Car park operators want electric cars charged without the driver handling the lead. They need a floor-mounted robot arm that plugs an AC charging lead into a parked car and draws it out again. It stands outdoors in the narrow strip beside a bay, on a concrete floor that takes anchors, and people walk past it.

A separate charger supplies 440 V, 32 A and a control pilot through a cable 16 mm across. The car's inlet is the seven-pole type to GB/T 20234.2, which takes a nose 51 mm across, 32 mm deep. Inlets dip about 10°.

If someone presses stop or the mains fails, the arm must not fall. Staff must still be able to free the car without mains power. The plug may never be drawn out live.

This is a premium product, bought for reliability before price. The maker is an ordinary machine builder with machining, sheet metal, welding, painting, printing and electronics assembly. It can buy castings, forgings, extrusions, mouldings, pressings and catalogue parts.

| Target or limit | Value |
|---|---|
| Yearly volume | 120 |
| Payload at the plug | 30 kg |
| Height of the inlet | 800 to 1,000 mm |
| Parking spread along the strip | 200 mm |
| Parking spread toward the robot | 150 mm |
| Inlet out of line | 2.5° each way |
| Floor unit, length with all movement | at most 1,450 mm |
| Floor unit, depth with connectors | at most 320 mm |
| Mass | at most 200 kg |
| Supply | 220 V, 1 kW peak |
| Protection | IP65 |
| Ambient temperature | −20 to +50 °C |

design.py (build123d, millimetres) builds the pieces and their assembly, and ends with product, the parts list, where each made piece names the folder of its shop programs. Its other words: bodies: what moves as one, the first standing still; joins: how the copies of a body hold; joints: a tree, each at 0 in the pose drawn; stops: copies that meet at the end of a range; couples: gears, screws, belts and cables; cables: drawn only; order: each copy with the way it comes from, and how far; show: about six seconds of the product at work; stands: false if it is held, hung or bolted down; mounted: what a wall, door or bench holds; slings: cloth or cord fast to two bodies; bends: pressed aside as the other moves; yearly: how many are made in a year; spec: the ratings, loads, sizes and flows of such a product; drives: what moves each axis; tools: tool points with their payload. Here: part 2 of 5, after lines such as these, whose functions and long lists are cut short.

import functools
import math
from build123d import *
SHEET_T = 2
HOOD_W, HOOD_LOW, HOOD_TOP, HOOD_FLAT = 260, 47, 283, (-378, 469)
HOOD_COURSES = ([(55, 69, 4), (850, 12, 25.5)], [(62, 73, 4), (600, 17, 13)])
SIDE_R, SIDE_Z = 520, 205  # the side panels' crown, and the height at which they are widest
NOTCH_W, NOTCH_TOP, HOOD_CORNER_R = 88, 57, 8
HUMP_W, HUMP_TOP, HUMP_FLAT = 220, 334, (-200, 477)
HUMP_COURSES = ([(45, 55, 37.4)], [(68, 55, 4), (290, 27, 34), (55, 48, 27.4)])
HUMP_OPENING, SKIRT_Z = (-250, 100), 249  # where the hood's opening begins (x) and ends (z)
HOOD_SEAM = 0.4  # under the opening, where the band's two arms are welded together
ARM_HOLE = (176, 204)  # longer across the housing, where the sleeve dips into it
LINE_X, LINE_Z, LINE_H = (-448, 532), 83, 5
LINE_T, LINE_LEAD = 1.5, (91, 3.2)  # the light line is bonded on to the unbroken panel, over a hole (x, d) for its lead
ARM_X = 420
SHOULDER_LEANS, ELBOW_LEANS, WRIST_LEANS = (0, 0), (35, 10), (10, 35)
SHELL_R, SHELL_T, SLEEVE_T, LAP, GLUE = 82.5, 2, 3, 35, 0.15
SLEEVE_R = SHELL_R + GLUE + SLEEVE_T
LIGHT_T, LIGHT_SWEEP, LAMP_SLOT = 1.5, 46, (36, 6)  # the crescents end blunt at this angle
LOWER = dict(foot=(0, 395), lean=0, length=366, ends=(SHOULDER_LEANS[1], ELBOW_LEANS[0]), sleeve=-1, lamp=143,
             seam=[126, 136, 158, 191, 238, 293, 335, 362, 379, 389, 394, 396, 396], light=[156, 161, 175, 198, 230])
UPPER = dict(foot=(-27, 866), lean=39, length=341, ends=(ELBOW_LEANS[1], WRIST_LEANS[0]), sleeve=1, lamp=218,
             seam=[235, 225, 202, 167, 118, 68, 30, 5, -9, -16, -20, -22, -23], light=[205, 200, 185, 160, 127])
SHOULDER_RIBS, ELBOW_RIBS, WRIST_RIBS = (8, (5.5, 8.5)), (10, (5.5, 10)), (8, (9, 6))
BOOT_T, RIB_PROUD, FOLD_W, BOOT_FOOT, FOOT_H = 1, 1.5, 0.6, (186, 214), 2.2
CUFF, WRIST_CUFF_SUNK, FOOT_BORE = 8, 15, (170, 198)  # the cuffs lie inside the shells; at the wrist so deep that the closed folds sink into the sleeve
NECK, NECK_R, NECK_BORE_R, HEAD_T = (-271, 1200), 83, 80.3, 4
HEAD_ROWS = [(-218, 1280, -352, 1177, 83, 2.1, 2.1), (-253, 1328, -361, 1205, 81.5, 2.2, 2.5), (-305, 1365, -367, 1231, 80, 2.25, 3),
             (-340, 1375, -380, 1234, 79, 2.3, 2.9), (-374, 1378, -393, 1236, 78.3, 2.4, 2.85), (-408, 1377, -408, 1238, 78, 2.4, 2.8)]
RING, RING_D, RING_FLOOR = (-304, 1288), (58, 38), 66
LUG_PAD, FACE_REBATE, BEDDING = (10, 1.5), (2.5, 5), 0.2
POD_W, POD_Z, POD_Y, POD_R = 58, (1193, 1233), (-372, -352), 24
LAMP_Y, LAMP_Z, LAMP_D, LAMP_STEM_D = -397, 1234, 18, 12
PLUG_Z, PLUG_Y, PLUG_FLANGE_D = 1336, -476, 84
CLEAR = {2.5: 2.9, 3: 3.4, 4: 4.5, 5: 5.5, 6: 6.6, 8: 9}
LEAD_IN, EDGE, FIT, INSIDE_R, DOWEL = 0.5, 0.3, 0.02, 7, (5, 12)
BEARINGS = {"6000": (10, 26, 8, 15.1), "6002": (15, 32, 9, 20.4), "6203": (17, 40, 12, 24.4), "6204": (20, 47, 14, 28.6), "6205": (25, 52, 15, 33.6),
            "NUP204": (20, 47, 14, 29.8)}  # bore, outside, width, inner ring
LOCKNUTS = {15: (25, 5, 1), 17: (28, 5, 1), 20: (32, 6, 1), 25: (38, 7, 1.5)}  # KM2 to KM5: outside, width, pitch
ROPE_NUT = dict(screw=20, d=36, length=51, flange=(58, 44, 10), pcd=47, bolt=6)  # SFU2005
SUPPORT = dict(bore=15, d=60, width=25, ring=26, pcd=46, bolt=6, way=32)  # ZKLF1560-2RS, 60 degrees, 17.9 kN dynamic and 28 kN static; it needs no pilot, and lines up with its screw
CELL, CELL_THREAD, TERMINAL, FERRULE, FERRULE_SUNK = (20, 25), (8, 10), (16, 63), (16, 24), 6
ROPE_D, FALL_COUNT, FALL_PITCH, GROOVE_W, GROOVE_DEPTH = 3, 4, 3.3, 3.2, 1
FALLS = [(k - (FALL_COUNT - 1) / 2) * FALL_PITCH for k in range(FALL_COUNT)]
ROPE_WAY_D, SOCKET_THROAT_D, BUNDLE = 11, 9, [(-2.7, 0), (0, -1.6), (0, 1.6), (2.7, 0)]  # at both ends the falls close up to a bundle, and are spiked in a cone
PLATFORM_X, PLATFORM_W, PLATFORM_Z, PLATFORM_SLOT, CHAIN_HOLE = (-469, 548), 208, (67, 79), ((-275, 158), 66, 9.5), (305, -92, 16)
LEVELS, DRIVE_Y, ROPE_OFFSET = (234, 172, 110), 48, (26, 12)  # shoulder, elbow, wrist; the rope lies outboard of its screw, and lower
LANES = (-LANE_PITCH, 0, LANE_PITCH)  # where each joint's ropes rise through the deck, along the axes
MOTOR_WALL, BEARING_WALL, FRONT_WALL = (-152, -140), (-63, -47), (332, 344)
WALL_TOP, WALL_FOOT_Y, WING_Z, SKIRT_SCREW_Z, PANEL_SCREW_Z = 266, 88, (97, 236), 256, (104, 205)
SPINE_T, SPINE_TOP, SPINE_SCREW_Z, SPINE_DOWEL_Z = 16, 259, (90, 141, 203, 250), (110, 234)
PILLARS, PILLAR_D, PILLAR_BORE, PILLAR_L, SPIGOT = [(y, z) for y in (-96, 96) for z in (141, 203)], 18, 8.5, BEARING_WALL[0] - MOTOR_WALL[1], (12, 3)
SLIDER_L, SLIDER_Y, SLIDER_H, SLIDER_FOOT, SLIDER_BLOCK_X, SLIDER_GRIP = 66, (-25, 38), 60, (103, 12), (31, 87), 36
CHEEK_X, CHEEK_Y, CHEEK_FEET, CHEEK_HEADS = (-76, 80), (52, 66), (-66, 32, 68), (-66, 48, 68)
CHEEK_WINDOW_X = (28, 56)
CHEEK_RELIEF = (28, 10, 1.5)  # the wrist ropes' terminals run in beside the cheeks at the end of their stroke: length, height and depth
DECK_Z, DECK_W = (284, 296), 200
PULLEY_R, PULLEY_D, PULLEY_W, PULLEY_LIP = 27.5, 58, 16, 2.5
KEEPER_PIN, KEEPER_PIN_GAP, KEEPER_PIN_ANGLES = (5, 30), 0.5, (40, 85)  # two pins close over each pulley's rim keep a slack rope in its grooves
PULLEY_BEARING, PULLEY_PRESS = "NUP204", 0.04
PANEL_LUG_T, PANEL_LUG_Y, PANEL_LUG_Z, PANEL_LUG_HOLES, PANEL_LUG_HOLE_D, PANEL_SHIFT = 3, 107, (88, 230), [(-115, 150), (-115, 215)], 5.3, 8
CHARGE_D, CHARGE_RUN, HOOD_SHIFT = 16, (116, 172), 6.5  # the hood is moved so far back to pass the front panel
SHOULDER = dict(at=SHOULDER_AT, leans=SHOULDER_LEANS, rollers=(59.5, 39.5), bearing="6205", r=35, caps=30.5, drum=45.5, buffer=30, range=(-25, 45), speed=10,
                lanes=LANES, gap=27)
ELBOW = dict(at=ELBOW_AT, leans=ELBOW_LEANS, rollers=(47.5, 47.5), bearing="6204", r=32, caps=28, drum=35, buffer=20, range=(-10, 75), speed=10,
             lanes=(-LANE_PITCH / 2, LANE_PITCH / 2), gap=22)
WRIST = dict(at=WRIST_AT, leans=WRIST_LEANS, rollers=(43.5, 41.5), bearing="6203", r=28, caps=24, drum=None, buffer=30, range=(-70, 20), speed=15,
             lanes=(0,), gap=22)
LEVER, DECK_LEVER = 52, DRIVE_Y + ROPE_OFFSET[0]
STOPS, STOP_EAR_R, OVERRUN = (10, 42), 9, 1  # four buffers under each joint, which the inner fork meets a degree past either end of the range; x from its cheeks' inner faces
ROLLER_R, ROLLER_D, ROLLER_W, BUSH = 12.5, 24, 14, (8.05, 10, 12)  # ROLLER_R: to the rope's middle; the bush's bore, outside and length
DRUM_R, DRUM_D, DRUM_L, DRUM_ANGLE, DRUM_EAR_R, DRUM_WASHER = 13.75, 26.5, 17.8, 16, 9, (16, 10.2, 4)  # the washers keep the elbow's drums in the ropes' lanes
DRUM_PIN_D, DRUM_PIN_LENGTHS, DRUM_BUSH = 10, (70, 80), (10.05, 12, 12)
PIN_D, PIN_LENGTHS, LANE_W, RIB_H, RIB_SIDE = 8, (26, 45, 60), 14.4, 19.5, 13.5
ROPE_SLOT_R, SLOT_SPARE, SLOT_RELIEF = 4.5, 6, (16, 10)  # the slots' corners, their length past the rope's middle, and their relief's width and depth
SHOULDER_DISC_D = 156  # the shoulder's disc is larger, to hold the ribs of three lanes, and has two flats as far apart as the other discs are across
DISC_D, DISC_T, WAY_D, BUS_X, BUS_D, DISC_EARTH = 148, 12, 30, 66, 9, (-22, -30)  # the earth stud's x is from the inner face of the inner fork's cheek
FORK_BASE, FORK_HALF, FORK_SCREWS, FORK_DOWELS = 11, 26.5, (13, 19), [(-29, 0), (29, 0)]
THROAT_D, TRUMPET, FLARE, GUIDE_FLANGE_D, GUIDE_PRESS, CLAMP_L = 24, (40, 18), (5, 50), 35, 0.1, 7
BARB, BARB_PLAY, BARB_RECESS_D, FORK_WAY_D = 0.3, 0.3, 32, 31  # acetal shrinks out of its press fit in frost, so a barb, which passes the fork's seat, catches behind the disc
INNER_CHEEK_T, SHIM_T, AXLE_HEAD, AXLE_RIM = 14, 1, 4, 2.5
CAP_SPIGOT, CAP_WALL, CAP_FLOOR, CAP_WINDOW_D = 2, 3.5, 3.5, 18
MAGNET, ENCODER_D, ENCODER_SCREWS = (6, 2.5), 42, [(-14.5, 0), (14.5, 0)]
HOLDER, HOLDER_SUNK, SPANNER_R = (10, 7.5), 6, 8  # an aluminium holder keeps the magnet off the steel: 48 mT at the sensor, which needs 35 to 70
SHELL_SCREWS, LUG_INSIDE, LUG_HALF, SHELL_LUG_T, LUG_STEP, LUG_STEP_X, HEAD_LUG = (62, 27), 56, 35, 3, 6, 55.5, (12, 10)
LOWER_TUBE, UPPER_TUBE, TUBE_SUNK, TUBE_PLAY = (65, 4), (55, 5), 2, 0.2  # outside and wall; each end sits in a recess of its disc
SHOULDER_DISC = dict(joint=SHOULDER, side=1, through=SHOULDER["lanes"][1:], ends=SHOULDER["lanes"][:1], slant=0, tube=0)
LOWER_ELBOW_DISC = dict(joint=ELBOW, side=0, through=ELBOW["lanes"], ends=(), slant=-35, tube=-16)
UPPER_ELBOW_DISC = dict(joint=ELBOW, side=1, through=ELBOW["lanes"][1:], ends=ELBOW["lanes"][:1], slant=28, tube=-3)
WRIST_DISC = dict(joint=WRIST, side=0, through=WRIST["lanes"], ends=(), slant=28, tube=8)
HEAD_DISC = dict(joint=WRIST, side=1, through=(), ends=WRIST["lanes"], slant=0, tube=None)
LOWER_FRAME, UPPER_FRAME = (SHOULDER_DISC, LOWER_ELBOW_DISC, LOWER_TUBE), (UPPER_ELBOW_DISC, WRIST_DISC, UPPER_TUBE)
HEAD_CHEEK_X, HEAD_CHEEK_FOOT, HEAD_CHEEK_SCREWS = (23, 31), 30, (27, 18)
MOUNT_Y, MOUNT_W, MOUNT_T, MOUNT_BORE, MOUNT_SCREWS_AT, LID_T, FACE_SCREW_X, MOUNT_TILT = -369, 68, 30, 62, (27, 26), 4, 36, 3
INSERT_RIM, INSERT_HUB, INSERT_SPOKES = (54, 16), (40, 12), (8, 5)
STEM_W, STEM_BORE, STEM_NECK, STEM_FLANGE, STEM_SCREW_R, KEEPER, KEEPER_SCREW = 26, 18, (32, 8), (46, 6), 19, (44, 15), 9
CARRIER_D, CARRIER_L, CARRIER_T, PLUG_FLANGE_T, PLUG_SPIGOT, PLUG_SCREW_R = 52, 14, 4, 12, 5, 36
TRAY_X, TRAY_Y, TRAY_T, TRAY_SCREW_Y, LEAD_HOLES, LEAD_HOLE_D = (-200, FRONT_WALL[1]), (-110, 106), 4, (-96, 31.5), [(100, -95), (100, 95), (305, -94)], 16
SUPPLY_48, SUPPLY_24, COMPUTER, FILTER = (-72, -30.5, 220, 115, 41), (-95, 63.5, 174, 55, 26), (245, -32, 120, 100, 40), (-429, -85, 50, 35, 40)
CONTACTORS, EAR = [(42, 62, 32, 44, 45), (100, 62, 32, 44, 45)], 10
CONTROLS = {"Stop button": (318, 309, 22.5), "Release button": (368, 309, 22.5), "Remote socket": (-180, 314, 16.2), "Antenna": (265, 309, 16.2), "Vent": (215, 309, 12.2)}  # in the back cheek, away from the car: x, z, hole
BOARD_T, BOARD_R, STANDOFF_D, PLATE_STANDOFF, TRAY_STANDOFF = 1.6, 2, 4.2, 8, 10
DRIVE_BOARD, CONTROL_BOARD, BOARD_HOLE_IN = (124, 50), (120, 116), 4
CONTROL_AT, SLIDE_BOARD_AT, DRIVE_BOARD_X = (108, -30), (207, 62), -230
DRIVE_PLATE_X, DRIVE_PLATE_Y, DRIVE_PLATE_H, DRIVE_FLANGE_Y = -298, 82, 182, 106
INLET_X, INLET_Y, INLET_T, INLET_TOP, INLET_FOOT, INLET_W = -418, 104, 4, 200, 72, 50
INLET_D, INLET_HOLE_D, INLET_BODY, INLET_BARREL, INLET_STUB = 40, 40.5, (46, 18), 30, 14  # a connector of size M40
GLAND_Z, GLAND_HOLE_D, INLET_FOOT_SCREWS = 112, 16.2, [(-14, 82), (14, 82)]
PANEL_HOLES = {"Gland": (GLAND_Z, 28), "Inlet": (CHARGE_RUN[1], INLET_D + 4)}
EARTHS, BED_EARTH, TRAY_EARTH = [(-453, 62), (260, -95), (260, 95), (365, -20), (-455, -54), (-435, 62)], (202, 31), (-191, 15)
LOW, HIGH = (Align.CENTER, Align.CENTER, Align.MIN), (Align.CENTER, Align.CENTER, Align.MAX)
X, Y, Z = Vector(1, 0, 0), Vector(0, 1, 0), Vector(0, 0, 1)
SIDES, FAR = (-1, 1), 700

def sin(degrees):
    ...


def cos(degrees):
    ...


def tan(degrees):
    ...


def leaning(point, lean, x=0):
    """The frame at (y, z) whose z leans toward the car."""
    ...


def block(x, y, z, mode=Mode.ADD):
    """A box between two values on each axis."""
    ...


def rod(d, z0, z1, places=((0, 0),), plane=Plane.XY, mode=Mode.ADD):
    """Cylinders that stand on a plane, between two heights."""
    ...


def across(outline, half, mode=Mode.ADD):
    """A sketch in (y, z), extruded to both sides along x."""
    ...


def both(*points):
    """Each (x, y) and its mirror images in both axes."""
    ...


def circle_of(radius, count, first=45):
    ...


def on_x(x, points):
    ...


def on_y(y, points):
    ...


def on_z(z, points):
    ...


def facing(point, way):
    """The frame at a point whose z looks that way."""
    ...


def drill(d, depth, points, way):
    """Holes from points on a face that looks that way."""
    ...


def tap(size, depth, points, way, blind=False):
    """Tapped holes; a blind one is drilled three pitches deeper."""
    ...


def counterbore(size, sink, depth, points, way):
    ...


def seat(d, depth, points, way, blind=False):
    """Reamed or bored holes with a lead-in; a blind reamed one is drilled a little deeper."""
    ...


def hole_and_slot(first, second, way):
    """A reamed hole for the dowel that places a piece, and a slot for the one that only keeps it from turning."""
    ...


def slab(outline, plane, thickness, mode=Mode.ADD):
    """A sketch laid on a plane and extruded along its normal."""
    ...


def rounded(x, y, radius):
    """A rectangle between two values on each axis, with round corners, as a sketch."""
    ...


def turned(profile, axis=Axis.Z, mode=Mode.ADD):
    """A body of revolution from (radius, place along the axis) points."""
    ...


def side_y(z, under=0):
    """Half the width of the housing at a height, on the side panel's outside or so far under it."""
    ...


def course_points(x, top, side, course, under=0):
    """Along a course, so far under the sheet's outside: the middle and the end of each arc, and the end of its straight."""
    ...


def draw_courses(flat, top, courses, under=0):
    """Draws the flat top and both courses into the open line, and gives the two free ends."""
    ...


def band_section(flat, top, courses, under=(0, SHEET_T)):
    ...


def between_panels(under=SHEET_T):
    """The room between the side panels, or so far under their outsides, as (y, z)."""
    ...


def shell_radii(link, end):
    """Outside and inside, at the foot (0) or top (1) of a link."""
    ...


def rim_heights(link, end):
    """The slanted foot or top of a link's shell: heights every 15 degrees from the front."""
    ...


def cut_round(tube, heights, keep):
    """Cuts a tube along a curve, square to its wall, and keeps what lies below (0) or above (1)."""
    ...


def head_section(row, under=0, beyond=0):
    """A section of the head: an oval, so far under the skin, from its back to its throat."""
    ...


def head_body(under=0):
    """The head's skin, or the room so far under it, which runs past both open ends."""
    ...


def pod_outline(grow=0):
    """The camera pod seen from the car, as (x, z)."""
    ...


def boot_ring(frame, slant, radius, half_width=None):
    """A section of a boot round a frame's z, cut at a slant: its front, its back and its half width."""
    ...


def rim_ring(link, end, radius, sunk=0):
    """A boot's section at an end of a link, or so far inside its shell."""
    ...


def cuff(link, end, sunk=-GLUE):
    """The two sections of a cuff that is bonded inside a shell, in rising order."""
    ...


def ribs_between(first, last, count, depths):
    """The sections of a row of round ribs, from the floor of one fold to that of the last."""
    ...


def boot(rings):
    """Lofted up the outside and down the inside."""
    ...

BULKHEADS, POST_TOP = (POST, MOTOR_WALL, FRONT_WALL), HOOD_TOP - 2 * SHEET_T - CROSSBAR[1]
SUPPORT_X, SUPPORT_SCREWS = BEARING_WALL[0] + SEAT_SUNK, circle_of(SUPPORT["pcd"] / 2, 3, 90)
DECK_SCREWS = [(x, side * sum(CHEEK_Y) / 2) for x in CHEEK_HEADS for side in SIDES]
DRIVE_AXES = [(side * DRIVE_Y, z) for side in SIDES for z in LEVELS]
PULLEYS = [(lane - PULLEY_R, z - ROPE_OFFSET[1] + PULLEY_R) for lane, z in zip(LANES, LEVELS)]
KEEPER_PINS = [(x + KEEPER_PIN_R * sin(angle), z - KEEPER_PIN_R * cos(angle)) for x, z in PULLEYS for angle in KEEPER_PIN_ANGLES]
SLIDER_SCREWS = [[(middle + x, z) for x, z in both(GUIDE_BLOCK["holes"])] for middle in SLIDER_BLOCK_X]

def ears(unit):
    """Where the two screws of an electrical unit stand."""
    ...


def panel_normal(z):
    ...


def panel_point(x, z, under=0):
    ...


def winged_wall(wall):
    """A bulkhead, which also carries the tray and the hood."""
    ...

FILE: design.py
def make_bearing_wall():
    back, thick, middle = BEARING_WALL[0], BEARING_WALL[1] - BEARING_WALL[0], sum(BEARING_WALL) / 2
    with BuildPart() as part:
        slab(rounded((-DRIVE_FLANGE_Y, DRIVE_FLANGE_Y), (PLATFORM_Z[1], WALL_TOP), 3), Plane.YZ.offset(back), thick)
        for side in SIDES:
            block((back, SUPPORT_X), [side * DRIVE_Y + way * (SUPPORT["d"] / 2 + 1) for way in SIDES], (0, FAR), Mode.SUBTRACT)
        drill(SUPPORT["way"], thick, on_x(back, DRIVE_AXES), -X)
        tap(SUPPORT["bolt"], thick, [(back, y + dy, z + math.copysign(1, y) * dz) for y, z in DRIVE_AXES for dy, dz in SUPPORT_SCREWS], -X)
        drill(CLEAR[8], thick, on_x(back, PILLARS), -X)
        seat(SPIGOT[0], SPIGOT[1] + 0.5, on_x(back, PILLARS), -X)
        drill(CLEAR[6], thick, [(back, 0, z) for z in SPINE_SCREW_Z], -X)
        hole_and_slot(*[(BEARING_WALL[1], 0, z) for z in SPINE_DOWEL_Z], X)
        tap(6, 15, [(middle, side * WALL_FOOT_Y, PLATFORM_Z[1]) for side in SIDES], -Z, blind=True)
    return part.part


def make_front_wall():
    back, thick = FRONT_WALL[0], FRONT_WALL[1] - FRONT_WALL[0]
    _, outside, width, _ = BEARINGS["6002"]
    with BuildPart() as part:
        add(winged_wall(FRONT_WALL))
        tap(5, thick, on_x(FRONT_WALL[1], PANEL_LUG_HOLES), X)
        seat(outside, width + 1, on_x(back, DRIVE_AXES), -X)  # floating: the ring has room to slide
        drill(outside - 4, thick, on_x(back, DRIVE_AXES), -X)
        drill(TERMINAL[0] + 3, thick, [(back, side * DECK_LEVER, z - ROPE_OFFSET[1]) for side in SIDES for z in LEVELS], -X)
        drill(CLEAR[8], thick, on_x(back, PILLARS), -X)
        drill(CLEAR[6], thick, [(back, 0, z) for z in SPINE_SCREW_Z], -X)
        hole_and_slot(*[(back, 0, z) for z in SPINE_DOWEL_Z], -X)
        tap(6, 15, [(sum(FRONT_WALL) / 2, side * WALL_FOOT_Y, PLATFORM_Z[1]) for side in SIDES], -Z, blind=True)
    return part.part


def pillar_end():
    r, spigot = PILLAR_D / 2, (SPIGOT[0] - FIT) / 2
    return [(spigot - EDGE, -SPIGOT[1]), (spigot, EDGE - SPIGOT[1]), (spigot, 0), (r - LEAD_IN, 0), (r, LEAD_IN)]


def make_pillar():
    with BuildPart() as part:
        half = [(PILLAR_BORE / 2, -SPIGOT[1]), *pillar_end()]
        turned(half + [(radius, PILLAR_L - z) for radius, z in half[::-1]])
    return part.part


def make_slider():
    """Its foot lies on two blocks, which take the rope's moment. It serves both columns, so it has a rope hole above and below."""
    wide, heights, foot = SLIDER_Y[1] - SLIDER_Y[0], (-SLIDER_H / 2, SLIDER_H / 2), SLIDER_Y[0] + SLIDER_FOOT[1]
    with BuildPart() as part:
        block((0, SLIDER_L), SLIDER_Y, heights)
        block((0, SLIDER_FOOT[0]), (SLIDER_Y[0], foot), heights)
        seat(ROPE_NUT["d"], ROPE_NUT["length"] - ROPE_NUT["flange"][2] + 2, [(0, 0, 0)], -X)
        drill(ROPE_NUT["screw"] + 2, SLIDER_L, [(0, 0, 0)], -X)
        tap(ROPE_NUT["bolt"], 12, on_x(0, circle_of(ROPE_NUT["pcd"] / 2, 4)), -X, blind=True)
        tap(CELL_THREAD[0], CELL_THREAD[1] + 2, [(SLIDER_L, ROPE_OFFSET[0], side * ROPE_OFFSET[1]) for side in SIDES], X, blind=True)
        counterbore(4, wide - SLIDER_GRIP, wide, on_y(SLIDER_Y[1], SLIDER_SCREWS[0]), Y)
        drill(CLEAR[4], SLIDER_FOOT[1], on_y(foot, SLIDER_SCREWS[1]), Y)
    return part.part


def cheek_relief():
    """On the lowest rope's line, open at the cheek's rear edge, as (x, z)."""
    with BuildSketch() as outline:
        with Locations((CHEEK_X[0], LEVELS[-1] - ROPE_OFFSET[1])):
            SlotOverall(2 * CHEEK_RELIEF[0], CHEEK_RELIEF[1])
    return outline.sketch


def make_pedestal_cheek():
    """It serves both sides, so both faces have the relief."""
    thick, low, top = CHEEK_Y[1] - CHEEK_Y[0], PLATFORM_Z[1], DECK_Z[0]
    with BuildPart() as part:
        block(CHEEK_X, (-thick / 2, thick / 2), (low, top))
        slab(rounded(CHEEK_WINDOW_X, (low + 35, top - 40), 12), Plane.XZ.offset(-thick / 2), thick, Mode.SUBTRACT)
        for side in SIDES:
            slab(cheek_relief(), Plane.XZ.offset(side * thick / 2), -side * CHEEK_RELIEF[2], Mode.SUBTRACT)
        seat(BEARINGS[PULLEY_BEARING][0], thick, on_y(thick / 2, PULLEYS), Y)
        seat(KEEPER_PIN[0], thick, on_y(thick / 2, KEEPER_PINS), Y)
        tap(8, 16, [(x, 0, low) for x in CHEEK_FEET], -Z, blind=True)
        tap(8, 16, [(x, 0, top) for x in CHEEK_HEADS], Z, blind=True)
    return part.part


def make_pulley():
    _, outside, width, _ = BEARINGS[PULLEY_BEARING]
    r, bore = PULLEY_D / 2, (outside - PULLEY_PRESS) / 2
    with BuildPart() as part:
        turned([(bore, LEAD_IN), (bore + LEAD_IN, 0), (r - LEAD_IN, 0), (r, LEAD_IN), (r, PULLEY_W - LEAD_IN), (r - LEAD_IN, PULLEY_W),
                (bore - PULLEY_LIP, PULLEY_W), (bore - PULLEY_LIP, width), (bore, width)])
        revolve(rope_grooves(PULLEY_R, PULLEY_W / 2), Axis.Z, mode=Mode.SUBTRACT)
    return part.part


def rope_grooves(radius, z=0):
    """The section of the grooves that keep the middle of each fall at a radius. Where a rim stands higher, they lie in one trough between its flanges."""
    with BuildSketch() as grooves:
        with Locations(*[(radius + 5 + (GROOVE_W - ROPE_D) / 2, z + fall) for fall in FALLS]):
            SlotCenterToCenter(10, GROOVE_W)
        with Locations((radius - ROPE_D / 2 + GROOVE_DEPTH, z)):
            Rectangle(10, FALLS[-1] - FALLS[0], align=(Align.MIN, Align.CENTER))
    return Plane.XZ * grooves.sketch


def bushed_wheel(d, width, radius, bush):
    r, bore, half = d / 2, bush[1] / 2, width / 2
    with BuildPart() as part:
        turned([(bore, LEAD_IN - half), (bore + LEAD_IN, -half), (r - EDGE, -half), (r, EDGE - half), (r, half - EDGE), (r - EDGE, half), (bore, half)])
        revolve(rope_grooves(radius), Axis.Z, mode=Mode.SUBTRACT)
    return part.part


def make_roller():
    return bushed_wheel(ROLLER_D, ROLLER_W, ROLLER_R, BUSH)


def make_rope_drum():
    return bushed_wheel(DRUM_D, DRUM_L, DRUM_R, DRUM_BUSH)


# ---------------------------------------------------------------- hood
SKIRT_SCREWS = [(sum(wall) / 2, SKIRT_SCREW_Z) for wall in (MOTOR_WALL, FRONT_WALL)]


def make_hood_band():
    with BuildPart() as part:
        extrude(Plane.XZ * band_section(HOOD_FLAT, HOOD_TOP, HOOD_COURSES), HOOD_W, both=True)
        with BuildSketch(mode=Mode.PRIVATE) as end_view:
            add(between_panels())
            split(bisect_by=Plane.ZX.offset(HOOD_LOW))
            fillet(end_view.vertices().group_by(Axis.Y)[0], HOOD_CORNER_R)
        across(end_view.sketch, FAR, Mode.INTERSECT)
        block((-FAR, 0), (-NOTCH_W / 2, NOTCH_W / 2), (0, NOTCH_TOP), Mode.SUBTRACT)
        block((HUMP_OPENING[0], FAR), (-HUMP_W / 2, HUMP_W / 2), (HUMP_OPENING[1], FAR), Mode.SUBTRACT)
        block((0, FAR), (-HOOD_SEAM / 2, HOOD_SEAM / 2), (0, FAR), Mode.SUBTRACT)
    return part.part


def control_frame(name):
    x, z, _ = CONTROLS[name]
    return facing((x, HUMP_W / 2, z), Y)


def arm_hole_rim(angle):
    """A point of the arm's hole on the sheet's underside, and the sheet's normal there."""
    x, r = ARM_X + ARM_HOLE[0] / 2 * cos(angle), HUMP_COURSES[1][0][0]
    slope = math.degrees(math.asin(max(0, x - HUMP_FLAT[1]) / (r - SHEET_T)))
    return Vector(x, ARM_HOLE[1] / 2 * sin(angle), HUMP_TOP - r + (r - SHEET_T) * cos(slope)), Vector(sin(slope), 0, cos(slope))


def arm_hole():
    """It is cut in the flat, so its edge stands square to the sheet where that is rolled."""
    rim = [arm_hole_rim(angle) for angle in range(180, 540, 5)]
    at_height = lambda z: [point + normal * ((z - point.Z) / normal.Z) for point, normal in rim]
    return Solid.make_loft([Wire([Edge.make_spline(at_height(z), periodic=True, parameters=list(range(len(rim) + 1)))]) for z in (HUMP_TOP - 13, HUMP_TOP + 1)], ruled=True)


def above_hump(under):
    """All that lies above the raised back's outside, or above a face so far under it."""
    with BuildPart() as room:
        with BuildSketch(Plane.XZ):
            with BuildLine():
                left, right = draw_courses(HUMP_FLAT, HUMP_TOP, [course[:1] for course in HUMP_COURSES], under)
                Polyline(left, (left[0], FAR), (right[0], FAR), right)
            make_face()
        extrude(amount=HUMP_W / 2, both=True)
    return room.part


def foot_oval(size, grow=0):
    with BuildSketch() as outline:
        Ellipse(size[0] / 2 + grow, size[1] / 2 + grow)
    return outline.sketch


def boot_foot():
    """A grommet for the arm's hole, which follows the raised back's curve: lip, neck and bead."""
    floor, height = Plane.XY.offset(SKIRT_Z), HUMP_TOP + FOOT_H - SKIRT_Z
    with BuildPart() as foot:
        for outline, low, high in ((foot_oval(BOOT_FOOT), 0, None), (foot_oval(ARM_HOLE, -GLUE), SHEET_T + 0.1, None), (foot_oval(ARM_HOLE, 2.5), SHEET_T + 2.5, SHEET_T + 0.1)):
            with BuildPart(mode=Mode.PRIVATE) as layer:
                slab(outline, floor, height)
                add(Pos(-ARM_X, 0, 0) * above_hump(low), mode=Mode.INTERSECT)
                if high:
                    add(Pos(-ARM_X, 0, 0) * above_hump(high), mode=Mode.SUBTRACT)
            add(layer.part)
        slab(foot_oval(FOOT_BORE), floor, FAR, Mode.SUBTRACT)
    return foot.part


def make_hump_band():
    with BuildPart() as part:
        extrude(Plane.XZ * band_section(HUMP_FLAT, HUMP_TOP, HUMP_COURSES), HUMP_W / 2, both=True)
        add(arm_hole(), mode=Mode.SUBTRACT)
    return part.part


def hump_cheek(skirt):
    """A side of the raised back. Its lower edge hides in the hood's opening: a skirt that is screwed to the bulkheads, or two feet that stand on the tray."""
    edge, tray = HOOD_TOP - SHEET_T - 2, WALL_TOP + TRAY_T
    feet = [point for a, b in (MOTOR_WALL, FRONT_WALL) for point in ((a - 6, edge), (a, tray), (b, tray), (b + 6, edge))]
    inside = course_points(HOOD_FLAT[1], HOOD_TOP, 1, HOOD_COURSES[1], SHEET_T)
    with BuildPart() as part:
        with BuildSketch():
            with BuildLine():
                left, right = draw_courses(HUMP_FLAT, HUMP_TOP, HUMP_COURSES, SHEET_T)
                low = [(HUMP_OPENING[0] + 30, SKIRT_Z), (HOOD_FLAT[1] + 30, SKIRT_Z)] if skirt else [(HUMP_OPENING[0] + 1, edge), *feet, (HOOD_FLAT[1] + 10, edge)]
                outside = inside[-1][-1][0] + SHEET_T
                Polyline(left, (HUMP_OPENING[0] + 1, left[1]), *low, (outside - 40, SKIRT_Z - 20), (outside - 10, HUMP_OPENING[1] + 1), (outside - 1, HUMP_OPENING[1] + 1), right)
            make_face()
        extrude(amount=SHEET_T)
        if skirt:
            drill(CLEAR[5], SHEET_T, on_z(SHEET_T, SKIRT_SCREWS), Z)
            for x, z, d in CONTROLS.values():
                drill(d, SHEET_T, [(x, z, SHEET_T)], Z)
    return part.part


def make_front_cheek():
    return hump_cheek(skirt=False)


def make_back_cheek():
    return hump_cheek(skirt=True)


def panel_outline():
    """A side panel seen from the side, as (x, z)."""
    run_on = [[*course[:-1], (*course[-1][:2], course[-1][2] + HOOD_CORNER_R)] for course in HOOD_COURSES]
    with BuildSketch() as outline:
        with BuildLine():
            Line(*draw_courses(HOOD_FLAT, HOOD_TOP, run_on))
        make_face()
        split(bisect_by=Plane.ZX.offset(HOOD_LOW))
        fillet(outline.vertices().group_by(Axis.Y)[0], HOOD_CORNER_R)
    return outline.sketch


def panel_strip(low, high, under=(0, SHEET_T)):
    """A piece of the back panel's section between two heights, cut square to the sheet, as (y, z)."""
    with BuildSketch() as strip:
        with BuildLine():
            arcs = [[tuple(panel_point(0, z, u))[1:] for z in (low, (low + high) / 2, high)] for u in under]
            for arc in arcs:
                ThreePointArc(*arc)
            Line(arcs[0][0], arcs[1][0])
            Line(arcs[0][2], arcs[1][2])
        make_face()
    return strip.sketch


@functools.cache
def side_panel():
    with BuildPart() as part:
        across(panel_strip(HOOD_LOW, HOOD_TOP), FAR)
        slab(panel_outline(), Plane.XZ, -HOOD_W, Mode.INTERSECT)
        drill(LINE_LEAD[1], 2 * SHEET_T, [panel_point(LINE_LEAD[0], LINE_Z, -1)], panel_normal(LINE_Z))
    return part.part


def make_front_panel():
    with BuildPart() as part:
        add(mirror(side_panel(), Plane.XZ, mode=Mode.PRIVATE))
    return part.part


BACK_PANEL_HOLES = [(sum(wall) / 2, z, CLEAR[5]) for wall in BULKHEADS for z in PANEL_SCREW_Z] + [(INLET_X, z, d) for z, d in PANEL_HOLES.values()]


def make_back_panel():
    """The service side, with its screws in the open"""
    with BuildPart() as part:
        add(side_panel())
        for x, z, d in BACK_PANEL_HOLES:
            drill(d, 4 * SHEET_T, [panel_point(x, z, -1)], panel_normal(z))
    return part.part


def make_panel_lug():
    with BuildPart() as part:
        with BuildSketch():
            with BuildLine():
                edge = [(-side_y(z, SHEET_T), z) for z in (PANEL_LUG_Z[0], SIDE_Z, PANEL_LUG_Z[1])]
                ThreePointArc(*edge)
                Polyline(edge[2], (-PANEL_LUG_Y, PANEL_LUG_Z[1]), (-PANEL_LUG_Y, PANEL_LUG_Z[0]), edge[0])
            make_face()
        extrude(amount=PANEL_LUG_T)
        drill(PANEL_LUG_HOLE_D, PANEL_LUG_T, on_z(PANEL_LUG_T, PANEL_LUG_HOLES), Z)
    return part.part

# ---------------------------------------------------------------- trays and boards
def board_holes(size, middle=(0, 0)):
    return [(middle[0] + x, middle[1] + y) for x, y in both((size[0] / 2 - BOARD_HOLE_IN, size[1] / 2 - BOARD_HOLE_IN))]


TRAY_SCREWS = [(sum(wall) / 2, y) for wall in (MOTOR_WALL, FRONT_WALL) for y in TRAY_SCREW_Y]
TRAY_STANDOFFS = board_holes(CONTROL_BOARD, CONTROL_AT) + board_holes(DRIVE_BOARD, SLIDE_BOARD_AT)
TRAY_EARS = [point for unit in (SUPPLY_48, SUPPLY_24, COMPUTER, *CONTACTORS) for point in ears(unit)]
PLATE_STANDOFFS = [point for z in LEVELS for point in board_holes(DRIVE_BOARD, (DRIVE_BOARD_X, z - LEVELS[1]))]


def make_tray():
    with BuildPart() as part:
        slab(rounded(TRAY_X, TRAY_Y, 3), Plane.XY, TRAY_T)
        drill(CLEAR[4], TRAY_T, on_z(TRAY_T, TRAY_SCREWS), Z)
        drill(LEAD_HOLE_D, TRAY_T, on_z(TRAY_T, LEAD_HOLES), Z)
        drill(STANDOFF_D, TRAY_T, on_z(TRAY_T, TRAY_STANDOFFS), Z)
        tap(4, TRAY_T, on_z(TRAY_T, TRAY_EARS), Z)
        tap(5, TRAY_T, on_z(TRAY_T, [TRAY_EARTH]), Z)
    return part.part


def angle_section(corner, first, second, thick):
    """A sheet bent square with an inner radius of one thickness: its outer corner, and the signed length of each leg."""
    i, j = math.copysign(1, first), math.copysign(1, second)
    with BuildSketch() as section:
        points = [(0, 0), (first, 0), (first, j * thick), (i * thick, j * thick), (i * thick, second), (0, second)]
        Polygon(*[(corner[0] + u, corner[1] + v) for u, v in (points if i * j > 0 else points[::-1])], align=None)
        for inward, radius in ((0, 2 * thick), (thick, thick)):
            fillet(section.vertices().sort_by_distance((corner[0] + i * inward, corner[1] + j * inward, 0))[0], radius)
    return section.sketch


def make_drive_plate():
    """Carries three drive boards beside their motors."""
    with BuildPart() as part:
        section = angle_section((MOTOR_WALL[0], DRIVE_PLATE_Y), DRIVE_PLATE_X - MOTOR_WALL[0], DRIVE_FLANGE_Y - DRIVE_PLATE_Y, SHEET_T)
        extrude(section, DRIVE_PLATE_H / 2, both=True)
        drill(STANDOFF_D, SHEET_T, on_y(DRIVE_PLATE_Y, PLATE_STANDOFFS), -Y)
        drill(CLEAR[8], SHEET_T, [(MOTOR_WALL[0], y, z - LEVELS[1]) for y, z in PILLARS if y > 0], X)
    return part.part


def make_inlet_bracket():
    with BuildPart() as part:
        across(angle_section((INLET_Y, PLATFORM_Z[1]), INLET_FOOT - INLET_Y, INLET_TOP - PLATFORM_Z[1], INLET_T), INLET_W / 2)
        drill(CLEAR[5], INLET_T, on_z(PLATFORM_Z[1], INLET_FOOT_SCREWS), -Z)
        drill(GLAND_HOLE_D, INLET_T, [(0, INLET_Y, GLAND_Z)], Y)
        drill(INLET_HOLE_D, INLET_T, [(0, INLET_Y, CHARGE_RUN[1])], Y)
    return part.part


def bare_board(size):
    with BuildPart() as part:
        slab(rounded((-size[0] / 2, size[0] / 2), (-size[1] / 2, size[1] / 2), BOARD_R), Plane.XY, BOARD_T)
        drill(3.2, BOARD_T, on_z(BOARD_T, board_holes(size)), Z)
    return part.part


def make_drive_board():
    return bare_board(DRIVE_BOARD)


def make_control_board():
    return bare_board(CONTROL_BOARD)


def make_encoder_board():
    with BuildPart() as part:
        rod(ENCODER_D, 0, BOARD_T)
        drill(2.7, BOARD_T, on_z(BOARD_T, ENCODER_SCREWS), Z)
    return part.part


# ---------------------------------------------------------------- joints and links
def fork_height(joint, side):
    """From the pivot to the face of the disc below (0) or above (1) it."""
    return joint["rollers"][side] + ROLLER_R


def fork_frame(joint, side):
    """At the pivot, with z pointing from that side's disc to the pivot."""
    return leaning(joint["at"], joint["leans"][side] + 180 * side, ARM_X)


def disc_frame(disc):
    return fork_frame(disc["joint"], disc["side"]) * Pos(0, 0, -fork_height(disc["joint"], disc["side"]))


def drum_place(joint):
    """In the inner fork's (y, z)."""
    return -joint["drum"] * cos(DRUM_ANGLE), joint["drum"] * sin(DRUM_ANGLE)


def buffer_places(joint):
    return both((joint["gap"] + STOPS[0], STOPS[1]))


def earth_place(disc):
    return DISC_EARTH[0] - disc["joint"]["gap"], DISC_EARTH[1]


def stop_ear(joint, side):
    """In the inner fork's (y, z): the ear that meets the front (-1) or back (1) buffers."""
    touching = fork_frame(joint, 0) * Pos(0, side * STOPS[1], joint["buffer"] + STOP_EAR_R - fork_height(joint, 0))
    turned_to = fork_frame(joint, 1) * Rot(joint["range"][side < 0] - side * OVERRUN, 0, 0)
    return tuple((turned_to.inverse() * touching).position)[1:]


def draw_taut(circles):
    """Draws a line that is stretched anticlockwise round circles (y, z, radius), from the first to the last."""
    on = lambda circle, angle: (circle[0] + circle[2] * cos(angle), circle[1] + circle[2] * sin(angle))
    pairs = list(zip(circles, circles[1:]))
    normals = [math.degrees(math.atan2(b[1] - a[1], b[0] - a[0]) % math.tau - math.acos((a[2] - b[2]) / math.dist(a[:2], b[:2]))) for a, b in pairs]
    for (a, b), normal in zip(pairs, normals):
        Line(on(a, normal), on(b, normal))
    for circle, first, last in zip(circles[1:], normals, normals[1:]):
        ThreePointArc(on(circle, first), on(circle, (first + last) / 2), on(circle, last))


def fork(joint, side, circles, cheek):
    """A clevis on its foot, with a way for the cables up the middle."""
    foot = -fork_height(joint, side)
    base = foot + FORK_BASE
    with BuildPart() as part:
        with BuildSketch() as outline:
            with BuildLine():
                Polyline((-FORK_HALF, base), (-FORK_HALF, foot), (FORK_HALF, foot), (FORK_HALF, base))
                draw_taut([(FORK_HALF, base, 0), *circles, (-FORK_HALF, base, 0)])
            make_face()
            for way in SIDES * side:  # the ears stay clear of the disc's ribs
                add(rounded((way * FORK_HALF, way * FAR), (-FAR, base + FORK_BASE), FORK_BASE), mode=Mode.SUBTRACT)
        across(outline.sketch, cheek[1])
        block((-cheek[0], cheek[0]), (-FAR, FAR), (base, FAR), Mode.SUBTRACT)
        drill(FORK_WAY_D, FORK_BASE, [(0, 0, foot)], -Z)
        drill(CLEAR[6], FORK_BASE, on_z(foot, both(FORK_SCREWS)), -Z)
        hole_and_slot(*on_z(foot, FORK_DOWELS), -Z)
    return part.part


def inner_cheek(joint):
    return joint["gap"], joint["gap"] + INNER_CHEEK_T


def outer_cheek(joint):
    inside = inner_cheek(joint)[1] + SHIM_T
    return inside, inside + BEARINGS[joint["bearing"]][2] + CAP_SPIGOT


def outer_fork(joint):
    cheek = outer_cheek(joint)
    with BuildPart() as part:
        add(fork(joint, 0, [(0, 0, joint["r"])], cheek))
        for side in SIDES:
            seat(BEARINGS[joint["bearing"]][1] - FIT, cheek[1] - cheek[0], [(side * cheek[1], 0, 0)], X * side)
            tap(3, 9, on_x(side * cheek[1], circle_of(joint["caps"], 4)), X * side, blind=True)
    return part.part


def inner_fork(joint):
    bore, cheek, ears = BEARINGS[joint["bearing"]][0], inner_cheek(joint), [drum_place(joint)] if joint["drum"] else []
    with BuildPart() as part:
        add(fork(joint, 1, [(*stop_ear(joint, -1), STOP_EAR_R), (0, 0, bore / 2 + 12), *[(*ear, DRUM_EAR_R) for ear in ears], (*stop_ear(joint, 1), STOP_EAR_R)], cheek))
        for side in SIDES:
            seat(bore, INNER_CHEEK_T, [(side * cheek[1], 0, 0)], X * side)
            for ear in ears:
                seat(DRUM_PIN_D - FIT, INNER_CHEEK_T, [(side * cheek[1], *ear)], X * side)
    return part.part


def guide_outside():
    """From the end behind the disc: its barb snaps through the disc, it is pressed into the fork, and it stops on its flange."""
    free, tight, catch = WAY_D / 2 - 0.15, (FORK_WAY_D + GUIDE_PRESS) / 2, TUBE_SUNK - DISC_T - BARB_PLAY
    return [(free - EDGE, -DISC_T), (WAY_D / 2 + BARB, catch - EDGE), (WAY_D / 2 + BARB, catch), (free, catch), (free, 0), (tight, 1), (tight, FORK_BASE), (GUIDE_FLANGE_D / 2, FORK_BASE), (GUIDE_FLANGE_D / 2, TRUMPET[1])]


def guide_mouths():
    """The flare and the trumpet, each as its mouth, its end in the throat and its centre."""
    throat, flared = THROAT_D / 2, FLARE[0] * sin(FLARE[1]) - DISC_T
    return [[(throat + r - math.sqrt(r ** 2 - (mouth - z) ** 2), mouth), (throat, z), (throat + r, z)] for r, mouth, z in ((FLARE[0], -DISC_T, flared), (*TRUMPET, 0))]


def make_cable_guide():
    """The cables slide on it, and meet no edge at any angle of the joint."""
    flare, trumpet = guide_mouths()
    with BuildPart() as part:
        with BuildSketch(Plane.XZ):
            with BuildLine():
                Polyline(flare[0], *guide_outside(), trumpet[0])
                RadiusArc(trumpet[0], trumpet[1], -TRUMPET[0])
                Line(trumpet[1], flare[1])
                RadiusArc(flare[1], flare[0], -FLARE[0])
            make_face()
        revolve(axis=Axis.Z)
    return part.part


def axle_sizes(joint):
    """Diameter, the length under the head to the locknut, the whole length, and the thread's pitch."""
    d, _, width, _ = BEARINGS[joint["bearing"]]
    grip = width + SHIM_T + INNER_CHEEK_T
    return d, grip, grip + LOCKNUTS[d][1] + 1, LOCKNUTS[d][2]


def axle(joint):
    """A stub axle, with a thread relief, a pocket for the magnet's holder and two holes for a pin spanner."""
    d, grip, length, pitch = axle_sizes(joint)
    r, head, width = d / 2, d / 2 + AXLE_RIM, BEARINGS[joint["bearing"]][2]
    with BuildPart() as part:
        turned([(0, -length), (r - pitch, -length), (r, pitch - length), (r, 0.5 - grip), (r - pitch, 0.5 - grip), (r - pitch, 3.5 - grip), (r - FIT / 2, 3.5 - grip),
                (r - FIT / 2, -width), (r, -width), (r, 0), (head, 0), (head, AXLE_HEAD - LEAD_IN), (head - LEAD_IN, AXLE_HEAD), (0, AXLE_HEAD)])
        drill(HOLDER[0] + 0.1, HOLDER_SUNK, [(0, 0, AXLE_HEAD)], Z)
        drill(3.2, 3, on_z(AXLE_HEAD, both((SPANNER_R, 0))), Z)
    return part.part


def make_magnet_holder():
    r, length = HOLDER[0] / 2, HOLDER[1]
    with BuildPart() as part:
        turned([(0, 0), (r - LEAD_IN, 0), (r, LEAD_IN), (r, length - EDGE), (r - EDGE, length), (0, length)])
        drill(MAGNET[0] + 0.1, MAGNET[1], [(0, 0, length)], Z)
    return part.part


CAP_T = AXLE_HEAD + 0.5 + CAP_FLOOR - CAP_SPIGOT


def cap(joint):
    """Its spigot holds the bearing's outer ring; the encoder looks through the window."""
    r, spigot, recess = joint["r"], (BEARINGS[joint["bearing"]][1] - 2 * FIT) / 2, BEARINGS[joint["bearing"]][1] / 2 - CAP_WALL
    with BuildPart() as part:
        turned([(recess, -CAP_SPIGOT), (spigot - LEAD_IN, -CAP_SPIGOT), (spigot, LEAD_IN - CAP_SPIGOT), (spigot, 0), (r, 0), (r, CAP_T - LEAD_IN), (r - LEAD_IN, CAP_T),
                (CAP_WINDOW_D / 2, CAP_T), (CAP_WINDOW_D / 2, CAP_T - CAP_FLOOR), (recess, CAP_T - CAP_FLOOR)])
        drill(CLEAR[3], CAP_T, on_z(CAP_T, circle_of(joint["caps"], 4)), Z)
        tap(2.5, CAP_FLOOR, on_z(CAP_T, ENCODER_SCREWS), Z)
    return part.part


def lanes_of(disc):
    return sorted((*disc["through"], *disc["ends"]))


def roller_places(lever):
    """Across the arm, the four pins of a disc."""
    return [side * lever + way * ROLLER_R for side in SIDES for way in SIDES]


def roller_ribs(lanes, lever):
    """The ribs between which the paired rollers turn, with their pin holes."""
    first, last = lanes[0] - RIB_SIDE, lanes[-1] + RIB_SIDE
    with BuildPart() as part:
        for side in SIDES:
            block((first, last), (side * lever - RIB_H, side * lever + RIB_H), (0, RIB_H))
        for lane in lanes:
            block((lane - LANE_W / 2, lane + LANE_W / 2), (-FAR, FAR), (0, RIB_H), Mode.SUBTRACT)
        seat(PIN_D - FIT, last - first, [(last, y, ROLLER_R) for y in roller_places(lever)], X)
    return part.part


def rope_slot(lane, y0, y1, thick):
    slab(rounded((lane - LANE_W / 2, lane + LANE_W / 2), (y0, y1), ROPE_SLOT_R), Plane.XY, -thick, Mode.SUBTRACT)


def fork_seat(thick):
    """What a disc or the deck has for its fork and the cables."""
    drill(WAY_D, thick, [(0, 0, 0)], Z)
    drill(BARB_RECESS_D, TUBE_SUNK, [(0, 0, -thick)], -Z)  # on a welded disc it lies within the tube's recess
    drill(BUS_D, thick, on_z(0, both((BUS_X, 0))), Z)
    tap(6, thick, on_z(0, both(FORK_SCREWS)), Z)
    seat(DOWEL[0], DOWEL[1] / 2, on_z(0, FORK_DOWELS), Z, blind=True)


def make_deck():
    thick = DECK_Z[1] - DECK_Z[0]
    with BuildPart() as part:
        slab(rounded(CHEEK_X, (-DECK_W / 2, DECK_W / 2), 12), Plane.XY, -thick)
        add(roller_ribs(LANES, DECK_LEVER))
        for lane in LANES:
            for side in SIDES:
                rope_slot(lane, side * DECK_LEVER - 7, side * DECK_LEVER + 7, thick)
        fork_seat(thick)
        tap(6, thick, on_z(0, buffer_places(SHOULDER)), Z)
        drill(CLEAR[8], thick, on_z(0, DECK_SCREWS), Z)
    return part.part


def disc_d(disc):
    return SHOULDER_DISC_D if disc is SHOULDER_DISC else DISC_D


def slot_ends(disc, side):
    """Along y, the way of a rope that leaves its roller at the link's slant."""
    slant = disc["slant"]
    shifts = [side * LEVER + depth * tan(slant) - math.copysign(ROLLER_R / cos(slant) - ROLLER_R, slant) for depth in (ROLLER_R, ROLLER_R + DISC_T)]
    return round(min(shifts)) - SLOT_SPARE, round(max(shifts)) + SLOT_SPARE


def slot_reliefs(disc):
    """The slots are wider toward the link, along which the ropes change lanes."""
    return [rounded((lane - SLOT_RELIEF[0] / 2, lane + SLOT_RELIEF[0] / 2), slot_ends(disc, side), ROPE_SLOT_R) for lane in disc["through"] for side in SIDES]


def guide_disc(disc):
    with BuildPart() as part:
        rod(disc_d(disc), -DISC_T, 0)
        add(roller_ribs(lanes_of(disc), LEVER))
        rod(disc_d(disc), -DISC_T, RIB_H, mode=Mode.INTERSECT)
        if disc is SHOULDER_DISC:
            block((-DISC_D / 2, DISC_D / 2), (-FAR, FAR), (-DISC_T, RIB_H), Mode.INTERSECT)
        for side in SIDES:
            y0, y1 = slot_ends(disc, side)
            for lane in disc["through"]:  # a slot that comes near the rim runs out through it
                rope_slot(lane, y0 - 20 * (y0 < -LEVER - 15), y1 + 20 * (y1 > LEVER + 15), DISC_T)
            for lane in disc["ends"]:
                drill(ROPE_WAY_D, DISC_T, [(lane, side * LEVER, 0)], Z)
                drill(FERRULE[0] + 0.5, FERRULE_SUNK, [(lane, side * LEVER, -DISC_T)], -Z)
        for outline in slot_reliefs(disc):
            slab(outline, Plane.XY.offset(-DISC_T), SLOT_RELIEF[1], Mode.SUBTRACT)
        fork_seat(DISC_T)
        if disc["side"]:
            tap(5, DISC_T, on_z(0, [earth_place(disc)]), Z)
        else:
            tap(6, DISC_T, on_z(0, buffer_places(disc["joint"])), Z)
            tap(4, DISC_T, on_z(0, both(SHELL_SCREWS)), Z)
            for side in SIDES:  # the shell's lugs lie in these steps, under the boot's cuff
                block((side * LUG_STEP_X, side * FAR), (-FAR, FAR), (-LUG_STEP, 0), Mode.SUBTRACT)
        if disc is HEAD_DISC:
            counterbore(4, 4.5, DISC_T, on_z(0, both(HEAD_CHEEK_SCREWS)), Z)
            drill(CLEAR[4], DISC_T, on_z(0, both(SHELL_SCREWS)), Z)
        else:
            slab(tube_recess(disc), Plane.XY.offset(-DISC_T), TUBE_SUNK, Mode.SUBTRACT)
    return part.part


def tube_course(first, last, _):
    """A link's tube between the floors of two discs' recesses: its frame, its length, and the slant of each end."""
    start, end = ((disc_frame(disc) * Pos(0, disc["tube"], TUBE_SUNK - DISC_T)).position for disc in (first, last))
    lean = math.degrees(math.atan2(start.Y - end.Y, end.Z - start.Z))
    return leaning((start.Y, start.Z), lean, ARM_X), (end - start).length, [disc["joint"]["leans"][disc["side"]] - lean for disc in (first, last)]


def tube_recess(disc):
    """The oval that a tube's slanted end fills in a disc's back."""
    frame = LOWER_FRAME if disc in LOWER_FRAME else UPPER_FRAME
    slant, r = tube_course(*frame)[2][frame.index(disc)], frame[2][0] / 2
    shift = TUBE_SUNK / 2 * tan(slant)
    with BuildSketch() as outline:
        with Locations((0, disc["tube"] - shift)):
            Ellipse(r + TUBE_PLAY, r / cos(slant) + abs(shift) + TUBE_PLAY)
    return outline.sketch


def link_tube(frame):
    (_, length, slants), (d, wall) = tube_course(*frame), frame[2]
    with BuildPart() as part:
        with BuildSketch(Plane.XY.offset(-d)):
            Circle(d / 2)
            Circle(d / 2 - wall, mode=Mode.SUBTRACT)
        extrude(amount=length + 2 * d)
        split(bisect_by=Plane(leaning((0, 0), slants[0])), keep=Keep.TOP)
        split(bisect_by=Plane(leaning((0, length), slants[1])), keep=Keep.BOTTOM)
    return part.part


# ---------------------------------------------------------------- the links' shells
def link_frame(link):
    return leaning(link["foot"], link["lean"], ARM_X)


def shell_wall(link, sleeve):
    """The outer sleeve of a link, or the inner shell that is bonded into it: outer radius, thickness, and the heights of both edges."""
    way = link["sleeve"] if sleeve else -link["sleeve"]
    seam = [z - way * LAP * (not sleeve) for z in link["seam"]]
    return (*((SLEEVE_R, SLEEVE_T) if sleeve else (SHELL_R, SHELL_T)), *(seam, rim_heights(link, int(way > 0)))[::way])


def shell(link, sleeve):
    """Rolled from sheet; the weld along its back is ground flush."""
    radius, thick, low, high = shell_wall(link, sleeve)
    with BuildPart(mode=Mode.PRIVATE) as tube:
        with BuildSketch(Plane.XY.offset(-SLEEVE_R).rotated((0, 0, 90))):
            Circle(radius)
            Circle(radius - thick, mode=Mode.SUBTRACT)
        extrude(amount=link["length"] + 2 * SLEEVE_R)
    with BuildPart() as part:
        add(cut_round(cut_round(tube.solid(), low, 1), high, 0))
        if not sleeve:
            add(sector(SHELL_R - 5, SLEEVE_R, math.degrees(LAMP_SLOT[0] / 2 / SHELL_R), link["lamp"] - LAMP_SLOT[1] / 2, LAMP_SLOT[1]), mode=Mode.SUBTRACT)
    return part.part


def sector(inner, outer, half, z, height):
    """A piece of a tube, so many degrees to each side of the front."""
    with BuildPart() as part:
        with BuildSketch(Plane.XZ.rotated((0, 0, -90 - half))):
            with Locations((inner, z)):
                Rectangle(outer - inner, height, align=Align.MIN)
        revolve(axis=Axis.Z, revolution_arc=2 * half)
    return part.part


def light_edges(link):
    return ([z - link["sleeve"] * 0.5 for z in link["seam"][:len(link["light"])]], link["light"])[::-link["sleeve"]]


def link_light(link):
    """The lit crescent, bonded to the inner shell beside the sleeve's edge."""
    low, high = light_edges(link)
    with BuildPart() as part:
        add(cut_round(cut_round(sector(SHELL_R + GLUE, SHELL_R + GLUE + LIGHT_T, LIGHT_SWEEP, 0, link["length"]).solid(), low, 1), high, 0))
    return part.part


def lamp_strip():
    return sector(SHELL_R - 1.2, SHELL_R + GLUE / 2, math.degrees((LAMP_SLOT[0] / 2 - 1) / SHELL_R), 1 - LAMP_SLOT[1] / 2, LAMP_SLOT[1] - 2)


def shell_lug(link, disc):
    """Lies in a step of the link's upper disc, and is welded into the shell or sleeve that ends there."""
    radius, thick, _, _ = shell_wall(link, link["sleeve"] > 0)
    frame, slant = link_frame(link).inverse() * disc_frame(disc) * Pos(0, 0, -LUG_STEP), link["ends"][1] - link["lean"]
    with BuildPart() as part:
        with BuildSketch():
            with Locations((LUG_INSIDE, -LUG_HALF)):
                Rectangle(SLEEVE_R, 2 * LUG_HALF, align=Align.MIN)
            for z in (0, SHELL_LUG_T):
                with Locations((0, (z * sin(slant) - frame.position.Y) / cos(slant))):
                    Ellipse(radius - thick, (radius - thick) / cos(slant), mode=Mode.INTERSECT)
        extrude(amount=SHELL_LUG_T)
        drill(CLEAR[4], SHELL_LUG_T, [(x, y, SHELL_LUG_T) for x, y in both(SHELL_SCREWS) if x > 0], Z)
        slab(rounded((0, BUS_X + BUS_D), (-BUS_D, BUS_D), 5), Plane.XY, SHELL_LUG_T, Mode.SUBTRACT)  # the leads pass here
    return part.part


def shoulder_rings():
    at_foot = lambda z, under: boot_ring(Pos(0, 0, HUMP_TOP + z), 0, BOOT_FOOT[1] / 2 - under, BOOT_FOOT[0] / 2 - under)
    return [at_foot(1, 3), at_foot(FOOT_H + GLUE, 3), *ribs_between(at_foot(FOOT_H, 0), rim_ring(LOWER, 0, SLEEVE_R + RIB_PROUD), *SHOULDER_RIBS)[1:-1], *cuff(LOWER, 0)]


def elbow_rings():
    crests = [rim_ring(link, end, SHELL_R + RIB_PROUD) for link, end in ((LOWER, 1), (UPPER, 0))]
    return [*cuff(LOWER, 1), *ribs_between(*crests, *ELBOW_RIBS)[1:-1], *cuff(UPPER, 0)]


def wrist_rings():
    """One more rib lies inside the sleeve."""
    neck = lambda radius, z=0: boot_ring(leaning(NECK, WRIST_LEANS[1]) * Pos(0, 0, z), 0, radius)
    sunk, rim = (rim_ring(UPPER, 1, shell_radii(UPPER, 1)[1] - 2 * GLUE, depth) for depth in (WRIST_CUFF_SUNK, 0))
    ribs = ribs_between(sunk, rim, 1, WRIST_RIBS[1]) + ribs_between(rim, neck(NECK_R + RIB_PROUD), *WRIST_RIBS)
    return [*cuff(UPPER, 1, WRIST_CUFF_SUNK), *ribs[2:-1], *[neck(NECK_BORE_R - GLUE, z) for z in (-GLUE, CUFF)]]


def make_shoulder_outer_fork():
    return outer_fork(SHOULDER)


def make_shoulder_inner_fork():
    return inner_fork(SHOULDER)


def make_shoulder_axle():
    return axle(SHOULDER)


def make_shoulder_cap():
    return cap(SHOULDER)


def make_shoulder_boot():
    with BuildPart() as part:
        add(boot(shoulder_rings()))
        add(boot_foot())
    return part.part


def make_elbow_outer_fork():
    return outer_fork(ELBOW)


def make_elbow_inner_fork():
    return inner_fork(ELBOW)


def make_elbow_axle():
    return axle(ELBOW)


def make_elbow_cap():
    return cap(ELBOW)


def make_elbow_boot():
    return boot(elbow_rings())


def make_wrist_outer_fork():
    return outer_fork(WRIST)


def make_wrist_inner_fork():
    return inner_fork(WRIST)


def make_wrist_axle():
    return axle(WRIST)


def make_wrist_cap():
    return cap(WRIST)


def make_wrist_boot():
    return boot(wrist_rings())


def make_shoulder_disc():
    return guide_disc(SHOULDER_DISC)


def make_lower_elbow_disc():
    return guide_disc(LOWER_ELBOW_DISC)


def make_upper_elbow_disc():
    return guide_disc(UPPER_ELBOW_DISC)


def make_wrist_disc():
    return guide_disc(WRIST_DISC)


def make_head_disc():
    return guide_disc(HEAD_DISC)


def make_lower_tube():
    return link_tube(LOWER_FRAME)


def make_lower_sleeve():
    return shell(LOWER, sleeve=True)


def make_lower_shell():
    return shell(LOWER, sleeve=False)


def make_lower_lug():
    return shell_lug(LOWER, LOWER_ELBOW_DISC)


def make_lower_light():
    return link_light(LOWER)


def make_upper_tube():
    return link_tube(UPPER_FRAME)


def make_upper_sleeve():
    return shell(UPPER, sleeve=True)


def make_upper_shell():
    return shell(UPPER, sleeve=False)


def make_upper_lug():
    return shell_lug(UPPER, WRIST_DISC)


def make_upper_light():
    return link_light(UPPER)


# ---------------------------------------------------------------- head
HEAD_FLOOR = Plane(Pos(-ARM_X, 0, 0) * disc_frame(HEAD_DISC) * Pos(0, 0, -DISC_T))
NECK_PLANE = Plane(leaning(NECK, WRIST_LEANS[1]))
MOUNT_CORNERS = both(MOUNT_SCREWS_AT)
LID_Y = MOUNT_Y - MOUNT_T - LID_T
HUB_BACK = MOUNT_T - (INSERT_RIM[1] + INSERT_HUB[1]) / 2  # along the plug's axis, from the back of the mount
STEM_L, DOME_AT = INSERT_HUB[1] + STEM_NECK[1] + STEM_FLANGE[1], KEEPER[1] + INSERT_HUB[1] / 2
PLUG_BACK = HUB_BACK + STEM_L + CARRIER_L
PLUG_L = MOUNT_Y - PLUG_Y - PLUG_BACK


def head_hollow(stock=0, bore_stock=0):
    """The room in the head, less a collar for the boot's cuff, four lugs and the walls of the ring lights' grooves; it opens at the neck, the face and the camera.
    As cast, it leaves stock on the lugs' pads, in the collar and round the camera's opening."""
    with BuildPart() as fittings:
        rod(2 * NECK_R + 20, -1, CUFF, plane=NECK_PLANE)
        for x, y in both((LUG_INSIDE + 20, SHELL_SCREWS[1])):
            with Locations(HEAD_FLOOR.location * Pos(x, y, -LUG_PAD[1])):
                Box(40, HEAD_LUG[0], HEAD_LUG[1] - LUG_PAD[1], align=HIGH)
        rod(LUG_PAD[0], -LUG_PAD[1], stock, both(SHELL_SCREWS), HEAD_FLOOR)
        for side in SIDES:
            add(ring_body(side, RING_FLOOR - HEAD_T, HEAD_T))
    with BuildPart() as room:
        add(head_body(HEAD_T))
        add(fittings.part, mode=Mode.SUBTRACT)
        rod(2 * (NECK_BORE_R - bore_stock), -1, CUFF + 1, plane=NECK_PLANE)
        slab(pod_outline(BEDDING - stock), Plane.XZ.offset(-POD_Y[1] - 15), 50)
    return room.part


def head_outside():
    """With a pad for the face lamp."""
    with BuildPart() as part:
        add(head_body())
        rod(LAMP_D + 1, LAMP_Z, LAMP_Z + 5, [(0, LAMP_Y)])
    return part.part


def face_rebate():
    return Face(head_section(HEAD_ROWS[-1], FACE_REBATE[0]))


def make_head_shell():
    with BuildPart() as part:
        add(head_outside())
        add(head_hollow(), mode=Mode.SUBTRACT)
        extrude(face_rebate(), FACE_REBATE[1], dir=Y, mode=Mode.SUBTRACT)
        rod(4, -HEAD_LUG[1], 0, both(SHELL_SCREWS), HEAD_FLOOR, Mode.SUBTRACT)
        drill(LAMP_STEM_D + 0.1, 10, [(0, LAMP_Y, LAMP_Z)], -Z)
        for side in SIDES:
            add(ring_body(side, RING_FLOOR, BEDDING), mode=Mode.SUBTRACT)
            drill(4.5, HEAD_T, [(side * RING_FLOOR, RING[0], RING[1] - sum(RING_D) / 4)], X * side)
    return part.part

def ring_body(side, floor, grow=0, draft=0):
    """A ring on one side of the head, from a floor outward."""
    with BuildPart() as part:
        turned([(d / 2 + way * (grow - (SLEEVE_R - x) * tan(draft)), side * x) for d, way in zip(RING_D, (1, -1)) for x in (floor, SLEEVE_R)[::way]], Axis.X)
    return Pos(0, *RING) * part.part


@functools.cache
def make_right_ring_light():
    with BuildPart() as part:
        add(ring_body(1, RING_FLOOR + 2))
        add(head_body(), mode=Mode.INTERSECT)
    return part.part


def make_left_ring_light():
    with BuildPart() as part:
        add(mirror(make_right_ring_light(), Plane.YZ, mode=Mode.PRIVATE))
    return part.part
